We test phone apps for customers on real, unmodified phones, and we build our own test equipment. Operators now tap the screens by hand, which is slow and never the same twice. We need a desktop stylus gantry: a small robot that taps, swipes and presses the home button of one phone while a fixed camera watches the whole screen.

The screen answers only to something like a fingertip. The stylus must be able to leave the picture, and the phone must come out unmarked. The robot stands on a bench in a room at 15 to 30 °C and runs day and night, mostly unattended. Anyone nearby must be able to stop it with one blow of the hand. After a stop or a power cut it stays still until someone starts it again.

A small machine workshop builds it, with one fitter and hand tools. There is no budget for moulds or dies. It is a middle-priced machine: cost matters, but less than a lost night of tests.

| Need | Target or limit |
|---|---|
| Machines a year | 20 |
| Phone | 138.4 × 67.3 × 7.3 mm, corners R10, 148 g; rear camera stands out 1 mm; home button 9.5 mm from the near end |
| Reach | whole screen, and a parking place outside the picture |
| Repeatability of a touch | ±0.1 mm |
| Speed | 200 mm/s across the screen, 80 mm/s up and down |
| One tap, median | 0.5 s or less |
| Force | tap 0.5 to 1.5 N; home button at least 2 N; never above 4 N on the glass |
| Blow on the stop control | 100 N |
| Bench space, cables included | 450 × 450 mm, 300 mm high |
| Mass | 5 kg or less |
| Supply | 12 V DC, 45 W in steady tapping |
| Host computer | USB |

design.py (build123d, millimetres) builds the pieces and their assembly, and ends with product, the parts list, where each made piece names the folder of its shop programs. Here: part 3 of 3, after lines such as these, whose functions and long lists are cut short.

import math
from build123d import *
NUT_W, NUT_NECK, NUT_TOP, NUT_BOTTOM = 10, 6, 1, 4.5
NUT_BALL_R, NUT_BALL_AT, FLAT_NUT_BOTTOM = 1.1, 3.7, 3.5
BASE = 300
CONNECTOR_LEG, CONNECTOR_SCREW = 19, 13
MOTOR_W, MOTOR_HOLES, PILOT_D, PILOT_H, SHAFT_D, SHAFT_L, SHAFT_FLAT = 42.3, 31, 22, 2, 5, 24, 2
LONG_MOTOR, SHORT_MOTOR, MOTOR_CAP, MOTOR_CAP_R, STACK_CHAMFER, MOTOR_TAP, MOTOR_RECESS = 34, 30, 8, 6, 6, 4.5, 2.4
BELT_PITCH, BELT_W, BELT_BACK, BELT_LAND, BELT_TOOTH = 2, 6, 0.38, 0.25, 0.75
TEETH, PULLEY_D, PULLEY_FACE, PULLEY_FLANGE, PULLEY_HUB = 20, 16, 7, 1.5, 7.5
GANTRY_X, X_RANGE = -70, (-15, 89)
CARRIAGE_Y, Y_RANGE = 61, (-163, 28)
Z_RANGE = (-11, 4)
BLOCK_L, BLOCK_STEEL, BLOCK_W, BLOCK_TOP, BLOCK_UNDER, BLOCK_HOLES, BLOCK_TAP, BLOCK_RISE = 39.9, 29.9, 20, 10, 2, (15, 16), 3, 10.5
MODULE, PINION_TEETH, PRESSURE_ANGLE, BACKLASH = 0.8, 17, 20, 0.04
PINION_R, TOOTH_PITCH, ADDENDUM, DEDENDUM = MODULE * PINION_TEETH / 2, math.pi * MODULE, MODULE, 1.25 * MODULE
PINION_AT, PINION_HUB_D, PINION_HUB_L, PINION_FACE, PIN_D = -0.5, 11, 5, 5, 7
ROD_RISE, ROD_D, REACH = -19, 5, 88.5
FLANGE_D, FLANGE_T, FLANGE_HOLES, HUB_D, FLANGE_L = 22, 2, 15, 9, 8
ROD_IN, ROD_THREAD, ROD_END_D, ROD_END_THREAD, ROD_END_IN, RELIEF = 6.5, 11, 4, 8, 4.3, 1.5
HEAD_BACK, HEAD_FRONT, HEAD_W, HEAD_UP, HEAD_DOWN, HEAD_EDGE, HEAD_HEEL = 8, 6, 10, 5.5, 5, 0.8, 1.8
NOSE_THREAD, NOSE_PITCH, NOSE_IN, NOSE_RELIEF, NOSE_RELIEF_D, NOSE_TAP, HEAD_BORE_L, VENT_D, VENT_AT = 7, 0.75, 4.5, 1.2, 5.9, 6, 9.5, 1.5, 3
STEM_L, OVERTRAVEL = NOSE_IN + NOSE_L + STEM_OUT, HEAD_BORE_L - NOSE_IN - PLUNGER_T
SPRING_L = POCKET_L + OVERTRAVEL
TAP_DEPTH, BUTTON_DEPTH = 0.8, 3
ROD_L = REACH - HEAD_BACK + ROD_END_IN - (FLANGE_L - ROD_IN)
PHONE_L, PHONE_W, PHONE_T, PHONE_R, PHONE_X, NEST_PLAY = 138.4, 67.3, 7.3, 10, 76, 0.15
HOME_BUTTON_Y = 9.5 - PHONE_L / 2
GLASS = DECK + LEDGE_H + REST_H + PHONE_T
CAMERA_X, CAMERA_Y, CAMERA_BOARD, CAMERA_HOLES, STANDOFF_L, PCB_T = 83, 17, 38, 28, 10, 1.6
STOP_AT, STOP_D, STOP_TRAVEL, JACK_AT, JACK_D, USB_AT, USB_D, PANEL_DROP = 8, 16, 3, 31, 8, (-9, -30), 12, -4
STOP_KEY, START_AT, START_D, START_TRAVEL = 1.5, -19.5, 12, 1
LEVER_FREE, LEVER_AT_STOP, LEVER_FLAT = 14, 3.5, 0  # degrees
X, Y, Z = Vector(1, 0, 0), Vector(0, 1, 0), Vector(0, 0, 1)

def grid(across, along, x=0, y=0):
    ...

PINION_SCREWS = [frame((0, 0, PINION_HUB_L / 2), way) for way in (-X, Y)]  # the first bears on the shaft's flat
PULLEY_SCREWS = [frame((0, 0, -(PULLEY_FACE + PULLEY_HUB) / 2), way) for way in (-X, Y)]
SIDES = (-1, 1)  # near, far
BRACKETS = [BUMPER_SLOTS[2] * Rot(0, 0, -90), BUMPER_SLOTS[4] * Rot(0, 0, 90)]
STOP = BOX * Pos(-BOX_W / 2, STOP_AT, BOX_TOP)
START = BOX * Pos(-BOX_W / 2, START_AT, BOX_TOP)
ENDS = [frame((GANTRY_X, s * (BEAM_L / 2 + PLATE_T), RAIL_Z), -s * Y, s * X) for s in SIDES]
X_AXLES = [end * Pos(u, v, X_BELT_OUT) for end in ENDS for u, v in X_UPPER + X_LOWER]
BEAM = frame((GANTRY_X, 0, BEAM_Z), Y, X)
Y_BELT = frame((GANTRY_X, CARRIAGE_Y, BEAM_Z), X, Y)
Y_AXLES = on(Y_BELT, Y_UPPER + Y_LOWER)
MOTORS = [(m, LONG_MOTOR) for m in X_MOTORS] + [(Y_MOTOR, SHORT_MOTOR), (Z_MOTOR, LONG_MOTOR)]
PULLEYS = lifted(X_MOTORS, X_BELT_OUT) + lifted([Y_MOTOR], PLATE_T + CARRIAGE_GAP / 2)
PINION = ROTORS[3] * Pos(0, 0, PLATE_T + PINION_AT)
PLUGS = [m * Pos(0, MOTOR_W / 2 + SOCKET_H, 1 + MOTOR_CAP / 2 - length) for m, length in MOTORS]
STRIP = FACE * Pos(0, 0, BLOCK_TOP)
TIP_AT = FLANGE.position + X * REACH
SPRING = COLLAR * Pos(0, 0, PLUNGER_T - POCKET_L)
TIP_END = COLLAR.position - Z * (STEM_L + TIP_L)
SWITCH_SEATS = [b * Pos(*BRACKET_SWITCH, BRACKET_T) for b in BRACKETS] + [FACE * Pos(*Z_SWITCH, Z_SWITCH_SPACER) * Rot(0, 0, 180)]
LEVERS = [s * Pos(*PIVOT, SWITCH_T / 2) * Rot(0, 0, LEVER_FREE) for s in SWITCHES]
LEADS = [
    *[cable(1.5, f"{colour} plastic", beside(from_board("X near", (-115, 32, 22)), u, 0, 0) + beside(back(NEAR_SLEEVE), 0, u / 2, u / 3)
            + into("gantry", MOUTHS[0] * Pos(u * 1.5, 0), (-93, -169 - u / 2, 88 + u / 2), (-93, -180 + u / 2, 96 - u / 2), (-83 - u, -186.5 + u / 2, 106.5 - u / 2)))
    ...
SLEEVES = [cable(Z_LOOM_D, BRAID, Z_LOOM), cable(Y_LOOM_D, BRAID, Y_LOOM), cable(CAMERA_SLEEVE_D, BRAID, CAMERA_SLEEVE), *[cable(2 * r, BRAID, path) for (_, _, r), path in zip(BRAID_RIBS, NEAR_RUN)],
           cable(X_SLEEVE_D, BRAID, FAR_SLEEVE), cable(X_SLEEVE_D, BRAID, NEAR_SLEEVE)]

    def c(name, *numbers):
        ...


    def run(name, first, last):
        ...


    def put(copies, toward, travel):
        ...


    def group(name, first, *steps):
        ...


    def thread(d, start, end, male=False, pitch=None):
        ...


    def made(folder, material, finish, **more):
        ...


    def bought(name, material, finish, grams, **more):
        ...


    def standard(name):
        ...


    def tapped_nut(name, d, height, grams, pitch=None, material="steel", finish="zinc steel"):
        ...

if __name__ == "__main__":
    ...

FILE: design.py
    def motor(name, length, grams):
        corners = grid(MOTOR_HOLES, MOTOR_HOLES)
        return bought(name, "steel", "black paint", grams, threads=[thread(3, (u, v, 0), (u, v, -MOTOR_TAP)) for u, v in corners]
                      + [thread(3, (u, v, MOTOR_RECESS + 10 - length), (u, v, MOTOR_RECESS + 18 - length)) for u, v in corners])

    def pulley_threads(places, inside, outside):
        return [thread(3, (p * Pos(0, 0, inside)).position, (p * Pos(0, 0, outside)).position) for p in places]

    def axis_of(place):
        return {"at": list(place.position), "axis": list(place.z_axis.direction)}

    EXTRUDED, PLATE, BLACK, PRINTED = "aluminium 6063-T6", "aluminium 6061-T6", "black anodised", "black plastic"
    LONG = "NEMA 17 stepper motor 42 x 34, 1.8 deg, 1.3 A, 0.28 N m"
    SHORT = "NEMA 17 stepper motor 42 x 30, 1.8 deg, 1.2 A, 0.2 N m"
    GUIDE, CAMERA = "MGN9H linear guide, rail 60 long with block", "USB camera module 38 x 38, 5 MP, 5 V 1 W, with M12 lens of 4 mm"
    WHEEL, MINI = "V-slot wheel 24 x 10.2 on two 625 bearings, assembled", "V-slot mini wheel 15.2 x 9 on two MR105 bearings, assembled"
    OPEN_BELT, HOME = "GT2 toothed belt 6 wide, glass cord, open", "hinge-lever microswitch D2F-01L, 30 V 0.1 A"
    DRIVER = "TMC2209 StepStick driver module, 4.75 to 28 V, 1.4 A, with heat sink 14 x 14 x 12 on thermal tape"
    ESTOP, PUSH = "latching emergency stop switch 16 mm, 1 NC, 30 V 5 A", "momentary push switch 12 mm, 1 NO, 30 V 2 A"

    def slot_nut_of(name, d, grams=2, bottom=NUT_BOTTOM, finish="zinc steel"):
        return bought(f"{name} M{d}, series 6", "steel", finish, grams, threads=[thread(d, (0, 0, -NUT_TOP), (0, 0, -bottom))])

    M5_SLOT_NUT, M4_SLOT_NUT, M3_SLOT_NUT = [slot_nut_of("slot nut with sprung ball", d) for d in (5, 4, 3)]
    # The belts' screws, and on gantry, carriage and slide each thread in metal that has no lock nut or jam nut, go together with medium thread lock.
    STANDARD = {"ISO4026 M5x5": ["Rail set screw", "Member set screw"], "ISO4026 M3x5": ["Pulley set screw"], "ISO4026 M3x4": ["Pinion set screw"],
                "ISO7380 M5x6": ["Tray screw"], "ISO7380 M5x8": ["Gusset screw"], "ISO7380 M5x10": ["Foot screw"], "ISO7380 M5x12": ["Post screw", "Box screw"],
                "ISO7380 M5x22": ["Clamp screw"], "ISO7380 M5x32": ["Wheel bolt"], "ISO7380 M5x45": ["Carriage bolt"],
                "ISO7380 M4x4": ["Y belt screw, thread lock"], "ISO7380 M4x6": ["Frame clip screw"], "ISO7380 M4x10": ["Clip screw"],
                "ISO7380 M3x6": ["Motor screw"], "ISO7380 M3x8": ["Arm screw"], "ISO7380 M3x10": ["Bracket screw", "Rack screw"], "ISO7380 M3x14": ["Board screw"],
                "ISO4762 M2x6": ["Camera screw"], "ISO4762 M2x16": ["Z switch screw"], "ISO4762 M3x6": ["Guide rail screw", "Block screw", "Flange screw"], "ISO4762 M3x8": ["Beam guide screw"],
                "ISO4762 M3x10": ["Y bumper screw"], "ISO4762 M3x12": ["Bumper screw"], "ISO4762 M5x12": ["Beam screw, thread lock"], "ISO7045 M3x16": ["Motor case screw"],
                "TAPPING 2x10": ["Switch screw"], "ISO4032 M2": ["Z switch nut"], "ISO4035 M5": ["Rod jam nut"], "ISO4035 M4": ["Tip jam nut"],
                "ISO7040 M5": ["Axle lock nut"], "ISO10511 M3": ["Board nut"], "ISO7089 M5": ["Axle washer", "Post washer", "Box washer"],
                "ISO7089 M3": ["Block washer", "Bracket washer"], "ISO2338 2x4": ["Guide dowel"], "JACK 5.5x2.1": ["Supply jack"]}
    pieces = {
        "Rail": made("rail", EXTRUDED, BLACK), "Cross member": made("cross_member", EXTRUDED, BLACK), "Upright": made("upright", EXTRUDED, BLACK), "Beam": made("beam", EXTRUDED, BLACK),
        "End plate": made("end_plate", PLATE, BLACK), "Rear plate": made("rear_plate", PLATE, BLACK), "Front plate": made("front_plate", PLATE, BLACK),
        "Z strip": made("z_strip", PLATE, BLACK), "Camera arm": made("camera_arm", PLATE, BLACK), "Camera post": made("camera_post", PLATE, BLACK),
        "Controller tray": made("controller_tray", "aluminium 5052-H32", BLACK), "Controller board": made("controller_board", "FR4", "black"),
        "Wheel spacer": made("wheel_spacer", "brass C360", "brass"), "Eccentric spacer": made("eccentric_spacer", "brass C360", "brass"),
        "Z pinion": made("z_pinion", "stainless steel 303", "stainless steel", threads=pulley_threads(PINION_SCREWS, SHAFT_D / 2, PINION_HUB_D / 2)),
        "Z rack": made("z_rack", "steel C45", "blackened steel"), "Rack pad": made("rack_pad", PLATE, BLACK), "Belt shoe": made("belt_shoe", "stainless spring steel 301", "stainless steel"),
        "Stylus flange": made("stylus_flange", "stainless steel 303", "stainless steel", threads=[thread(ROD_D, (0, 0, 0), (0, 0, FLANGE_L))]),
        "Stylus rod": made("stylus_rod", "alloy steel 42CrMo4", "nickel",
                           threads=[thread(ROD_D, (0, 0, 0), (0, 0, ROD_THREAD), True), thread(ROD_END_D, (0, 0, ROD_L), (0, 0, ROD_L - ROD_END_THREAD + RELIEF), True)]),
        "Tip block": made("tip_block", PLATE, BLACK, threads=[thread(ROD_END_D, (-HEAD_BACK, 0, 0), (-NOSE_THREAD / 2, 0, 0)),
                                                              thread(NOSE_THREAD, (0, 0, -HEAD_DOWN), (0, 0, NOSE_TAP - HEAD_DOWN), pitch=NOSE_PITCH)]),
        "Tip nose": made("tip_nose", "brass C360", "chrome", threads=[thread(NOSE_THREAD, (0, 0, NOSE_IN), (0, 0, NOSE_RELIEF), True, NOSE_PITCH)]),
        "Tip plunger": made("tip_plunger", "stainless steel 303", "stainless steel"), "Tip spring": made("tip_spring", "stainless steel 304", "stainless steel"),
        **{name: made(name.lower().replace(" ", "_"), "PETG", PRINTED) for name in ("Near left clamp", "Far left clamp", "Near right clamp", "Far right clamp", "Stop box")},
        "Switch bracket": made("switch_bracket", "PA12", PRINTED),
        **{name: standard(part) for part, names in STANDARD.items() for name in names},
        **{name: M5_SLOT_NUT for name in ("Foot nut", "Gusset nut", "Clamp nut", "Post nut", "Tray nut", "Box nut")},
        "X belt nut": slot_nut_of("flat slot nut", 5, 1.2, FLAT_NUT_BOTTOM, "blackened steel"), "X belt screw": {"bought": "ISO4026 M5x4", "finish": "blackened steel"},
        "Y belt nut": slot_nut_of("flat slot nut", 4, 1.3, FLAT_NUT_BOTTOM), "Frame clip nut": M4_SLOT_NUT, "Bumper nut": M3_SLOT_NUT, "Bracket nut": M3_SLOT_NUT, "Clip nut": {"bought": "ISO10511 M4", "finish": "blackened steel"},
        "Inner connector": bought("inner L connector for series 6 slots", "zinc", "zinc steel", 8, threads=[
            thread(5, (CONNECTOR_SCREW, -NUT_TOP, 0), (CONNECTOR_SCREW, -NUT_BOTTOM, 0)), thread(5, (-NUT_TOP, CONNECTOR_SCREW, 0), (-NUT_BOTTOM, CONNECTOR_SCREW, 0))]),
        "Gusset": bought("die-cast corner bracket 20 x 20 x 17", "aluminium", "aluminium", 6), "End cap": bought("end cap for 20 x 20 profile", "PA6", PRINTED, 1.5),
        "Foot": bought("rubber foot 19 x 30 with steel washer", "hard rubber", "black rubber", 7), "Bumper": bought("rubber buffer 10 x 5.5 on a steel bush", "rubber", "black rubber", 0.8),
        "Bumper washer": bought("wide washer 3.2 x 14 x 1", "stainless steel", "stainless steel", 1.1), "Axle shim": bought("shim ring 5 x 7 x 1", "steel", "steel", 0.15),
        "Bumper spacer": bought("spacer 3.2 x 12 x 4", "aluminium", BLACK, 1.1), "Y bumper spacer": bought("spacer 3.2 x 12 x 3", "aluminium", BLACK, 0.9),
        "Board spacer": bought("nylon spacer 3.2 x 6 x 5", "PA6", "white plastic", 0.1), "Z switch spacer": bought("nylon spacer 2.2 x 5 x 4", "PA6", PRINTED, 0.07),
        "Beam pin": bought("slotted spring pin ISO 8752 2 x 8", "spring steel", "blackened steel", 0.13), "Phone pad": {"bought": "FOOT 5x2", "finish": "black rubber"},
        "Wheel": bought(WHEEL, "acetal (POM)", PRINTED, 3.5), "Wheel bearings": bought(WHEEL, "steel", "steel", 10.4),
        "Mini wheel": bought(MINI, "acetal (POM)", PRINTED, 1.3), "Mini wheel bearings": bought(MINI, "steel", "steel", 2.7),
        "Camera standoff": tapped_nut("round knurled standoff M2 x 10", 2, STANDOFF_L, 0.55, material="brass", finish="brass"),
        "Camera board": bought(CAMERA, "FR4", "#b8b4a4 paint", 7), "Camera lens": bought(CAMERA, "ABS", PRINTED, 6),
        "Phone": bought("phone 138.4 x 67.3 x 7.3", "glass", "#1a1a1c plastic", 148, prop=True),
        "Stop switch": bought(ESTOP, "PA6", PRINTED, 12, threads=[thread(STOP_D, (0, 0, 0), (0, 0, -10), True, 1)]), "Stop button": bought(ESTOP, "PA6", "red plastic", 4),
        "Start switch": bought(PUSH, "PA6", PRINTED, 4, threads=[thread(START_D, (0, 0, 0), (0, 0, -10), True, 1)]), "Start button": bought(PUSH, "PA6", PRINTED, 0.5),
        "Stop switch nut": tapped_nut("panel nut M16 x 1", STOP_D, 3, 2.5, 1), "Jack nut": tapped_nut("panel nut M8 x 1", JACK_D, 2, 0.6, 1),
        **{name: tapped_nut("panel nut M12 x 1", USB_D, 2, 1, 1) for name in ("USB socket nut", "Start switch nut")},
        "USB socket": bought("USB-C panel socket M12 with lead, 5 V", "PA6", PRINTED, 5, threads=[thread(USB_D, (0, 0, 0), (0, 0, -10), True, 1)]),
        "Home switch": bought(HOME, "PBT", PRINTED, 0.5), "Home switch lever": bought(HOME, "stainless steel", "stainless steel", 0.1),
        "X motor": motor(LONG, LONG_MOTOR, 170), "X rotor": bought(LONG, "steel", "steel", 50),
        "Y motor": motor(SHORT, SHORT_MOTOR, 135), "Y rotor": bought(SHORT, "steel", "steel", 35), "Z motor": motor(LONG, LONG_MOTOR, 170), "Z rotor": bought(LONG, "steel", "steel", 50),
        "Stepper driver": bought(DRIVER, "FR4", "black paint", 2.5), "Driver heat sink": bought(DRIVER, "aluminium", "aluminium", 2.8),
        "Motor plug": bought("JST PHR-6 keyed plug, 2 A", "PA6", "white plastic", 0.5),
        **{f"{axis} motor tie": bought("cable tie 3.6 x 200", "PA6", PRINTED, 0.7) for axis in "XYZ"},
        "Pulley": bought("GT2 pulley, 20 teeth, bore 5", "aluminium", "aluminium", 6, threads=pulley_threads(PULLEY_SCREWS, SHAFT_D / 2, PULLEY_D / 2)),
        "X belt": bought(OPEN_BELT, "rubber", "black rubber", 1.5), "X belt loop": bought(OPEN_BELT, "rubber", "black rubber", 0.8),
        "Y belt": bought(OPEN_BELT, "rubber", "black rubber", 2.1), "Y belt loop": bought(OPEN_BELT, "rubber", "black rubber", 0.7),
        "Z guide rail": bought(GUIDE, "steel", "steel", 23),
        "Z guide block": bought(GUIDE, "steel", "blackened steel", 26, threads=[thread(3, (u, v, BLOCK_TOP), (u, v, BLOCK_TOP - BLOCK_TAP)) for u, v in grid(*BLOCK_HOLES)]),
        "Rubber tip": bought("conductive silicone stylus tip, flat 6, push-in stud", "silicone", "black rubber", 0.07), "Ground terminal": bought("ring terminal M3", "copper", "zinc steel", 0.3),
        "Cable clip": bought("nylon P-clip 6.4", "PA6", PRINTED, 0.5), "Tie anchor": bought("twist-in tie anchor clip for series 6 slots", "PA6", PRINTED, 0.4),
        **{name: bought("cable tie 2.5 x 140", "PA6", PRINTED, 0.3) for name in ("Loom tie", "Sleeve tie", "Lead tie", "Tray tie", "Member tie", "Arm tie", "Rail tie", "Earth tie")},
    }

    X_WHEELS, Y_WHEELS = [f"wheel {k}" for k in range(1, 9)], [f"mini wheel {k}" for k in range(1, 5)]
    bodies = {
        "frame": c("Rail"),
        "gantry": c("Beam") + c("End plate", 1, 2) + c("Beam screw, thread lock", 1, 2) + run("Beam guide screw", 1, 12) + run("Beam pin", 1, 4) + c("X motor", 1, 2) + run("Motor screw", 1, 8)
        + run("Motor case screw", 1, 8) + c("Motor plug", 1, 2) + c("X motor tie", 1, 2) + run("Wheel bearings", 1, 8) + run("Axle shim", 1, 8) + run("Wheel spacer", 1, 4) + run("Eccentric spacer", 1, 4)
        + run("Wheel bolt", 1, 8) + run("Axle washer", 1, 8) + run("Axle lock nut", 1, 8) + c("Cable clip", 1, 2) + c("Clip screw", 1, 2) + c("Clip nut", 1, 2) + c("Y belt") + c("Y belt nut", 1, 2)
        + c("Belt shoe", 5, 6) + c("X belt loop", 1, 2) + c("Bumper", 5, 6) + c("Y bumper spacer") + c("Bumper screw", 5) + c("Y bumper screw") + c("Bumper nut", 5, 6)
        + c("Y belt screw, thread lock", 1, 2) + c("Switch bracket", 2) + c("Bracket washer", 2) + c("Bracket screw", 2) + c("Bracket nut", 2) + c("Home switch", 2) + c("Switch screw", 3, 4),
        "carriage": c("Rear plate") + c("Y belt loop") + c("Loom tie", 3) + c("Sleeve tie", 1) + c("Front plate") + c("Y motor") + c("Z motor") + run("Motor screw", 9, 16) + run("Motor case screw", 9, 16)
        + c("Motor plug", 3, 4) + c("Y motor tie") + c("Z motor tie") + c("Home switch", 3) + c("Z switch spacer", 1, 2) + c("Z switch screw", 1, 2) + c("Z switch nut", 1, 2)
        + run("Mini wheel bearings", 1, 4) + run("Wheel spacer", 5, 8) + run("Eccentric spacer", 5, 8) + run("Carriage bolt", 1, 4) + run("Axle washer", 9, 16)
        + run("Axle lock nut", 9, 12) + c("Guide dowel", 1, 2) + c("Z guide rail") + run("Guide rail screw", 1, 3),
        "slide": c("Z guide block") + c("Z strip") + run("Block washer", 1, 4) + run("Block screw", 1, 4) + c("Z rack") + c("Rack pad") + c("Rack screw", 1, 2) + c("Earth tie")
        + c("Stylus flange") + c("Flange screw", 1, 2) + c("Ground terminal") + c("Rod jam nut") + c("Stylus rod") + c("Tip jam nut") + c("Tip block") + c("Tip nose") + c("Tip spring"),
        "tip": c("Tip plunger") + c("Rubber tip"),
        **{name: c(rotor, number) + c("Pulley", k) + c("Pulley set screw", 2 * k - 1, 2 * k)
           for k, (name, rotor, number) in enumerate((("near x rotor", "X rotor", 1), ("far x rotor", "X rotor", 2), ("y rotor", "Y rotor", 1)), 1)},
        "z rotor": c("Z rotor") + c("Z pinion") + c("Pinion set screw", 1, 2), "stop button": c("Stop button"), "start button": c("Start button"),
        **{name: c("Wheel", k) for k, name in enumerate(X_WHEELS, 1)}, **{name: c("Mini wheel", k) for k, name in enumerate(Y_WHEELS, 1)},
        **{f"{axis} home": c("Home switch lever", k) for k, axis in enumerate("xyz", 1)},
    }

    def wheel_steps(name, numbers, out, travel):
        return [put(c(name, k) + c(f"{name} bearings", k), out, travel) for k in numbers]

    def motor_steps(k, name, number):
        out = MOTORS[k - 1][0].z_axis.direction
        return [group(f"motor {k}", c(f"{name} motor", number) + c(f"{name} rotor", number), put(run("Motor case screw", 4 * k - 3, 4 * k), -out, 20),
                      put(c("Motor plug", k), PLUGS[k - 1].y_axis.direction, 10), {"put": c(f"{name} motor tie", number), "in_place": "tied"}),
                put([f"@motor {k}"], -out, 30), put(run("Motor screw", 4 * k - 3, 4 * k), out, 12)]

    def pulley_steps(k):
        return [put(c("Pulley", k), PULLEYS[k - 1].z_axis.direction, 25), *[put(c("Pulley set screw", 2 * k - 1 + n), (PULLEYS[k - 1] * s).z_axis.direction, 8) for n, s in enumerate(PULLEY_SCREWS)]]

    def end_group(k):
        inward, wheels = ENDS[k - 1].z_axis.direction, range(4 * k - 3, 4 * k + 1)
        return group(f"end {k}", c("End plate", k), *motor_steps(k, "X", k), *pulley_steps(k), put(run("Beam guide screw", 6 * k - 5, 6 * k), -inward, 12),
                     put(c("Wheel spacer", 2 * k - 1, 2 * k) + c("Eccentric spacer", 2 * k - 1, 2 * k), inward, 10),
                     put(c("Axle shim", *wheels), inward, 10), *wheel_steps("Wheel", wheels, inward, 15),
                     put(c("Wheel bolt", *wheels), inward, 40), put(c("Axle washer", *wheels), -inward, 10), put(c("Axle lock nut", *wheels), -inward, 10))

    def member_steps(k, near_nuts, far_nuts):
        loaded = [put(nuts, s * Y, 150) for s, nuts in zip(SIDES, (near_nuts, far_nuts))]
        return [group(f"member {k}", c("Cross member", k), *loaded, put(c("Inner connector", 2 * k - 1), -Y, 25), put(c("Inner connector", 2 * k), Y, 25), put(c("Member set screw", 2 * k - 1, 2 * k), X, 10)),
                put([f"@member {k}"], X, BASE + 10)]

    def switch_steps(k, screws):
        out = SWITCH_SEATS[k - 1].z_axis.direction
        return [put(c("Home switch", k) + c("Home switch lever", k), out, 12), put(screws, out, 20)]

    def bracket_steps(k):
        out = BRACKETS[k - 1].z_axis.direction
        return [*[put(c(name, k), out, 12) for name in ("Switch bracket", "Bracket washer", "Bracket screw")], *switch_steps(k, c("Switch screw", 2 * k - 1, 2 * k))]

    def stacked(out, *layers):
        return [put(copies, out, 15) for copies in layers]

    nose = group("nose", c("Tip nose"), put(c("Tip plunger"), Z, 20), put(c("Tip spring"), Z, 15), put(c("Rubber tip"), -Z, 5))
    stylus = group("stylus", c("Tip block"), nose, put(["@nose"], -Z, 15), group("rod", c("Stylus rod"), put(c("Tip jam nut"), X, 10), put(c("Rod jam nut"), -X, 12)), put(["@rod"], -X, 10))
    strip = group("strip", c("Z strip"), put(c("Z rack"), -X, 10), *stacked(X, c("Rack pad"), c("Rack screw", 1, 2), c("Stylus flange"), c("Ground terminal"), c("Flange screw", 1, 2)))
    front = group("front", c("Front plate"), put(c("Guide dowel", 1, 2), X, 10), *motor_steps(4, "Z", 1), put(c("Z pinion"), X, 25),
                  *[put(c("Pinion set screw", k), (PINION * s).z_axis.direction, 8) for k, s in enumerate(PINION_SCREWS, 1)],
                  put(c("Z guide rail"), X, 10), put(run("Guide rail screw", 1, 3), X, 12), put(c("Z guide block"), -Z, 60),
                  strip, put(["@strip"], X, 25), *stacked(X, run("Block washer", 1, 4), run("Block screw", 1, 4), c("Z switch spacer", 1, 2)),
                  *switch_steps(3, c("Z switch screw", 1, 2)), put(c("Z switch nut", 1, 2), -X, 8))
    carriage = group("carriage", c("Rear plate"), put(run("Axle washer", 13, 16), -X, 10), put(run("Carriage bolt", 1, 4), -X, 50), *motor_steps(3, "Y", 1), *pulley_steps(3),
                     put(c("Wheel spacer", 5, 6) + c("Eccentric spacer", 5, 6), X, 50), *wheel_steps("Mini wheel", range(1, 5), X, 40),
                     put(c("Wheel spacer", 7, 8) + c("Eccentric spacer", 7, 8), X, 30), front, put(["@front"], X, 50), put(run("Axle washer", 9, 12), X, 15), put(run("Axle lock nut", 9, 12), X, 15))
    gantry = group("gantry", c("Beam"), carriage, put(["@carriage"], Y, 140), put(c("Y belt nut", 1) + c("Bumper nut", 6), -Y, 20), put(c("Y belt nut", 2) + c("Bumper nut", 5) + c("Bracket nut", 2), Y, 35),
                   put(c("Belt shoe", 5), -Y, 20), put(c("Belt shoe", 6), Y, 20), {"put": c("Y belt") + c("Y belt loop"), "in_place": "threaded"}, put(c("Y belt screw, thread lock", 1, 2), Z, 10),
                   *bracket_steps(2), *stacked(-X, c("Y bumper spacer"), c("Bumper", 5, 6), c("Bumper screw", 5) + c("Y bumper screw")),
                   *[step for k, s in enumerate(SIDES, 1) for step in (end_group(k), put([f"@end {k}"], s * Y, 30), *stacked(s * Y, c("Beam pin", 2 * k - 1, 2 * k), c("Beam screw, thread lock", k), c("Cable clip", k)),
                                                                          put(c("Clip screw", k), -s * Y, 15), put(c("Clip nut", k), s * Y, 10))])
    camera = group("camera", c("Camera arm"), put(run("Camera standoff", 1, 4), -Z, 10), put(run("Camera screw", 1, 4), Z, 10), put(c("Camera board") + c("Camera lens"), -Z, 10), put(run("Camera screw", 5, 8), -Z, 10))
    portal = group("portal", c("Cross member", 5), put(c("Post nut", 1, 2), Y, 150), put(c("Gusset nut", 3), -Y, 20), put(c("Gusset nut", 4), Y, 20), put(c("Gusset", 3, 4), -Z, 20), put(c("Gusset screw", 3, 4), -Z, 15),
                   *[step for k, s in enumerate(SIDES, 1) for step in (
                       group(f"upright {k}", c("Upright", k), put(c("Gusset nut", 6 + k), Z, 40), put(c("Gusset nut", 4 + k), -Z, 20), put(c("Gusset", k), -X, 20), put(c("Gusset screw", 4 + k), -X, 15)),
                       put([f"@upright {k}"], s * Y, 20), put(c("Gusset screw", 6 + k), -s * Y, 15))],
                   *stacked(X, c("Camera post"), c("Post washer", 1, 2), c("Post screw", 1, 2)), camera, put(["@camera"], Z, 40), put(c("Arm screw", 1, 2), Z, 12))
    board = group("board", c("Controller board"), *stacked(-Z, *[c("Stepper driver", k) + c("Driver heat sink", k) for k in range(1, 5)]))
    controller = group("controller", c("Controller tray"), put(run("Board screw", 1, 4), Z, 15), put(run("Board spacer", 1, 4), -Z, 25), board, put(["@board"], -Z, 25), put(run("Board nut", 1, 4), -Z, 25))
    box = group("box", c("Stop box"), put(c("Stop switch") + c("Stop button"), Z, 35), put(c("Start switch") + c("Start button"), Z, 20), put(c("Stop switch nut") + c("Start switch nut"), -Z, 45),
                put(c("Supply jack") + c("USB socket", 1, 2), -X, 20), put(c("Jack nut") + c("USB socket nut", 1, 2), X, 35))
    order = [
        {"put": c("Rail", 1)},
        *member_steps(1, c("Tray nut", 1) + c("Box nut", 1, 2) + c("Frame clip nut", 1) + c("Tie anchor", 4), c("Tray nut", 2) + c("Frame clip nut", 3)), *member_steps(2, c("Tray nut", 3), c("Tray nut", 4) + c("Frame clip nut", 4)),
        *member_steps(3, c("Clamp nut", 1), c("Clamp nut", 2) + c("Frame clip nut", 5)), *member_steps(4, c("Clamp nut", 3), c("Clamp nut", 4) + c("Frame clip nut", 6)),
        put(c("Rail", 2), X, BASE + 10), put(c("Rail set screw", 1, 3, 5, 7), Y, 10), put(c("Rail set screw", 2, 4, 6, 8), -Y, 10),
        gantry, put(["@gantry"], -X, 150), put(run("Belt shoe", 1, 4), Z, 10),
        put(run("Tie anchor", 1, 3), -X, 140), put(c("X belt nut", 1, 2) + c("Foot nut", 1, 2) + c("Bumper nut", 1, 3) + c("Bracket nut", 1), -X, 30),
        put(c("X belt nut", 3, 4) + c("Foot nut", 3, 4) + c("Bumper nut", 2, 4) + c("Gusset nut", 1, 2) + c("Frame clip nut", 2), X, 100),
        *[{"put": c("X belt", k) + c("X belt loop", k), "in_place": "threaded"} for k in (1, 2)],
        put(run("X belt screw", 1, 4), Z, 10), put(run("Foot", 1, 4), -Z, 10), put(run("Foot screw", 1, 4), -Z, 40),
        *stacked(-Y, *[c(name, 1, 2) for name in ("Bumper spacer", "Bumper washer", "Bumper", "Bumper screw")]),
        *bracket_steps(1), *stacked(Y, c("Bumper spacer", 3), *[c(name, 3, 4) for name in ("Bumper washer", "Bumper", "Bumper screw")]),
        *stacked(Z, c("Cable clip", 3), c("Frame clip screw", 1)), *stacked(Y, c("Cable clip", 4), c("Frame clip screw", 2)), *stacked(-Z, run("Cable clip", 5, 8), run("Frame clip screw", 3, 6)),
        controller, put(["@controller"], -Z, 30), put(run("Tray screw", 1, 4), -Z, 10), box, put(["@box"], -X, 20), *stacked(-X, c("Box washer", 1, 2), c("Box screw", 1, 2)),
        put(c("Near left clamp") + c("Far left clamp") + c("Near right clamp") + c("Far right clamp"), Z, 5), put(run("Clamp screw", 1, 4), Z, 30),
        put(run("Phone pad", 1, 4), Z, 15), put(c("Phone"), Z, 20),
        portal, put(["@portal"], Z, 40), put(c("Gusset screw", 1, 2), Z, 15), put(c("End cap", 1, 2), -X, 10), put(c("End cap", 3, 4), X, 10), put(c("End cap", 5, 6), Z, 10),
        stylus, put(["@stylus"], X, 12),
        {"put": run("Loom tie", 1, 3) + run("Sleeve tie", 1, 8) + c("Lead tie", 1, 2) + c("Tray tie") + c("Member tie") + c("Arm tie") + run("Rail tie", 1, 3) + c("Earth tie"), "in_place": "tied"},
    ]

    def turns(joint, body, place, **more):
        return {"name": joint, "type": "hinge", "on": body, "moves": joint, **axis_of(place), **more}

    def tap(x, y, depth=TAP_DEPTH):
        down = GLASS - TIP_END.Z
        return [{"move": {"x": x - TIP_AT.X, "y": y - TIP_AT.Y}, "seconds": 0.7}, {"move": {"z": down}, "seconds": 0.2}, {"move": {"z": down - depth, "tip": depth}, "seconds": 0.1}]

    lift = {"move": {"z": 0, "tip": 0}, "seconds": 0.2}
    product = {
        "name": "Phone testing stylus gantry robot",
        "yearly": 20,
        "pieces": pieces,
        "bodies": bodies,
        # The tie anchors are twisted tight under the slot's lips
        # The lens comes screwed into its holder on the camera board
        "joins": [*[[cap_, profile, "press"] for cap_, profile in zip(run("End cap", 1, 6), c("Rail", 1, 2, 1, 2) + c("Upright", 1, 2))],
                  *[[f"Beam pin-{n}", other, "press"] for n in range(1, 5) for other in (f"End plate-{(n + 1) // 2}", "Beam-1")], *[[pin, "Front plate-1", "press"] for pin in c("Guide dowel", 1, 2)],
                  *[[f"Motor plug-{k}", name, "press"] for k, name in enumerate(c("X motor", 1, 2) + c("Y motor") + c("Z motor"), 1)],
                  *[[f"{axis} motor tie-{k}", f"{axis} motor-{k}", "tie"] for axis, k in zip("XXYZ", (1, 2, 1, 1))],
                  ["Tray tie-1", "Controller tray-1", "tie"], ["Arm tie-1", "Camera arm-1", "tie"], ["Earth tie-1", "Z rack-1", "tie"],
                  *[join for k in (1, 2, 3) for join in ([f"Rail tie-{k}", f"Tie anchor-{k}", "tie"], [f"Tie anchor-{k}", "Rail-1", "clamp"])],
                  ["Member tie-1", "Tie anchor-4", "tie"], ["Tie anchor-4", "Cross member-1", "clamp"],
                  *[join for k, name in enumerate(("Near left", "Far left", "Near right", "Far right"), 1) for join in ([f"Phone pad-{k}", f"{name} clamp-1", "glue"], ["Phone-1", f"Phone pad-{k}", "rests"])],
                  *[join for k in range(1, 5) for join in ([f"Stepper driver-{k}", "Controller board-1", "solder"], [f"Driver heat sink-{k}", f"Stepper driver-{k}", "glue"])],
                  ["Camera lens-1", "Camera board-1", "glue"], ["Rubber tip-1", "Tip plunger-1", "press"]],
        "joints": [
            {"name": "x", "type": "slide", "on": "frame", "moves": "gantry", "at": list(BEAM.position), "axis": list(X), "range": list(X_RANGE)},
            {"name": "y", "type": "slide", "on": "gantry", "moves": "carriage", "at": list(Y_BELT.position), "axis": list(Y), "range": list(Y_RANGE)},
            # It is the glass that pushes the tip in as the slide comes down
            {"name": "z", "type": "slide", "on": "carriage", "moves": "slide", "at": list(STRIP.position), "axis": list(Z), "range": list(Z_RANGE), "after": {"tip": OVERTRAVEL}},
            {"name": "tip", "type": "slide", "on": "slide", "moves": "tip", "at": list(TIP_AT), "axis": list(Z), "range": [0, OVERTRAVEL]},
            turns("near x rotor", "gantry", PULLEYS[0]), turns("far x rotor", "gantry", PULLEYS[1]), turns("y rotor", "carriage", PULLEYS[2]), turns("z rotor", "carriage", PINION),
            *[turns(name, "gantry", p) for name, p in zip(X_WHEELS, X_AXLES)], *[turns(name, "carriage", p) for name, p in zip(Y_WHEELS, Y_AXLES)],
            *[turns(f"{axis} home", body, p, range=[LEVER_FLAT - LEVER_FREE, 0]) for axis, body, p in zip("xyz", ("frame", "gantry", "carriage"), LEVERS)],
            {"name": "stop button", "type": "slide", "on": "frame", "moves": "stop button", **axis_of(STOP), "range": [-STOP_TRAVEL, 0], "holds_by": ["Stop button-1", "Stop switch-1"]},
            {"name": "start button", "type": "slide", "on": "frame", "moves": "start button", **axis_of(START), "range": [-START_TRAVEL, 0], "holds_by": ["Start button-1", "Start switch-1"]},
        ],
        "stops": [{"joint": "tip", "at": 0, "between": ["Tip plunger-1", "Tip nose-1"]}, {"joint": "tip", "at": OVERTRAVEL, "between": ["Tip plunger-1", "Tip block-1"]},
                  *[{"joint": "x", "at": end, "between": [f"End plate-{k}", f"Bumper-{2 * k - 1 + n}"]} for k in (1, 2) for n, end in enumerate(X_RANGE)],
                  *[{"joint": "y", "at": end, "between": ["Rear plate-1", bumper]} for end, bumper in zip(Y_RANGE, c("Bumper", 6, 5))],
                  *[{"joint": "z", "at": end, "between": ["Z strip-1", "Z pinion-1"]} for end in Z_RANGE]],
        "couples": [
            # Each pulley rolls along the underside of its fixed belt, so its top runs against the travel
            {"follows": "near x rotor", "drive": "x", "ratio": -360 / (TEETH * BELT_PITCH), "between": ["Pulley-1", "X belt loop-1"], "belt": "X belt loop-1"},
            {"follows": "far x rotor", "drive": "x", "ratio": 360 / (TEETH * BELT_PITCH), "between": ["Pulley-2", "X belt loop-2"], "belt": "X belt loop-2"},
            {"follows": "y rotor", "drive": "y", "ratio": 360 / (TEETH * BELT_PITCH), "between": ["Pulley-3", "Y belt loop-1"], "belt": "Y belt loop-1"},
            {"follows": "z rotor", "drive": "z", "ratio": 360 / (PINION_TEETH * TOOTH_PITCH), "between": ["Z pinion-1", "Z rack-1"]},
            *[{"follows": name, "drive": "x", "between": [f"Wheel-{k}", f"Rail-{(k + 3) // 4}"], "friction": True} for k, name in enumerate(X_WHEELS, 1)],
            *[{"follows": name, "drive": "y", "between": [f"Mini wheel-{k}", "Beam-1"], "friction": True} for k, name in enumerate(Y_WHEELS, 1)],
        ],
        "followers": [*[{"joint": f"{axis} home", "between": [f"Home switch lever-{k}", dog], "toward": 1} for k, (axis, dog) in enumerate(zip("xyz", ("End plate-2", "Rear plate-1", "Z rack-1")), 1)]],
        "springs": [{"copy": "Tip spring-1", "from": ["tip", list(SPRING.position)], "to": ["slide", list(SPRING.position + Z * SPRING_L)]}],
        # Peak is the holding torque over the pitch radius of the pulley or pinion; 60 % of it is left at speed. X has a motor on each end plate.
        "drives": [*[{"joint": "x", "by": c("X motor", k) + c("X rotor", k), "rated": 26, "peak": 44, "speed": 200} for k in (1, 2)],
                   {"joint": "y", "by": ["Y motor-1", "Y rotor-1"], "rated": 19, "peak": 31, "speed": 200},
                   {"joint": "z", "by": ["Z motor-1", "Z rotor-1"], "rated": 24, "peak": 41, "speed": 80}],
        "tools": [{"on": "Rubber tip-1", "at": list(TIP_END), "payload_kg": 0.1}],
        # 12 V, 5 A from an outside adapter: supply jack, 5 A fuse, reverse guard, then relay K1 and the stop switch in series, which feed the four TMC2209 drivers, each with its heat sink.
        # The relay holds itself through the stop switch. A stop or a power cut drops it and aborts the job at input A0; only the start button brings the drivers back.
        # 5 V, 0.1 A for the logic: the Nano's regulator, fed from 12 V through a diode. 5 V, 0.5 A for the camera: the host, through USB socket 2. G-code comes through USB socket 1.
        # Near and far X motors, 1.3 A each: drivers A2 and A3, by the near and far sleeves. Y motor, 1.2 A, and Z motor, 1.3 A: drivers A4 and A5, by the two looms.
        # Home switches X, Y, Z: inputs D9, D10, D12 (GRBL 1.1), under the left member, by the far sleeve and by the Z loom. The stylus is earthed to the board's ground through the Z loom.
        # The gantry is squared against the two left bumpers, by hand, before the start button is pressed.
        "cables": LEADS + SLEEVES,
        "order": order,
        "show": [*tap(PHONE_X + 20, 45), lift, *tap(PHONE_X - 20, -10), lift, *tap(PHONE_X + 25, -45), {"move": {"y": 30 - TIP_AT.Y}, "seconds": 0.7}, lift,
                 *tap(PHONE_X, HOME_BUTTON_Y, BUTTON_DEPTH), lift, {"move": {"x": 0, "y": 0}, "seconds": 0.8}],
        "spec": {"grams": 3600, "volts": 12, "watts": 45},
    }
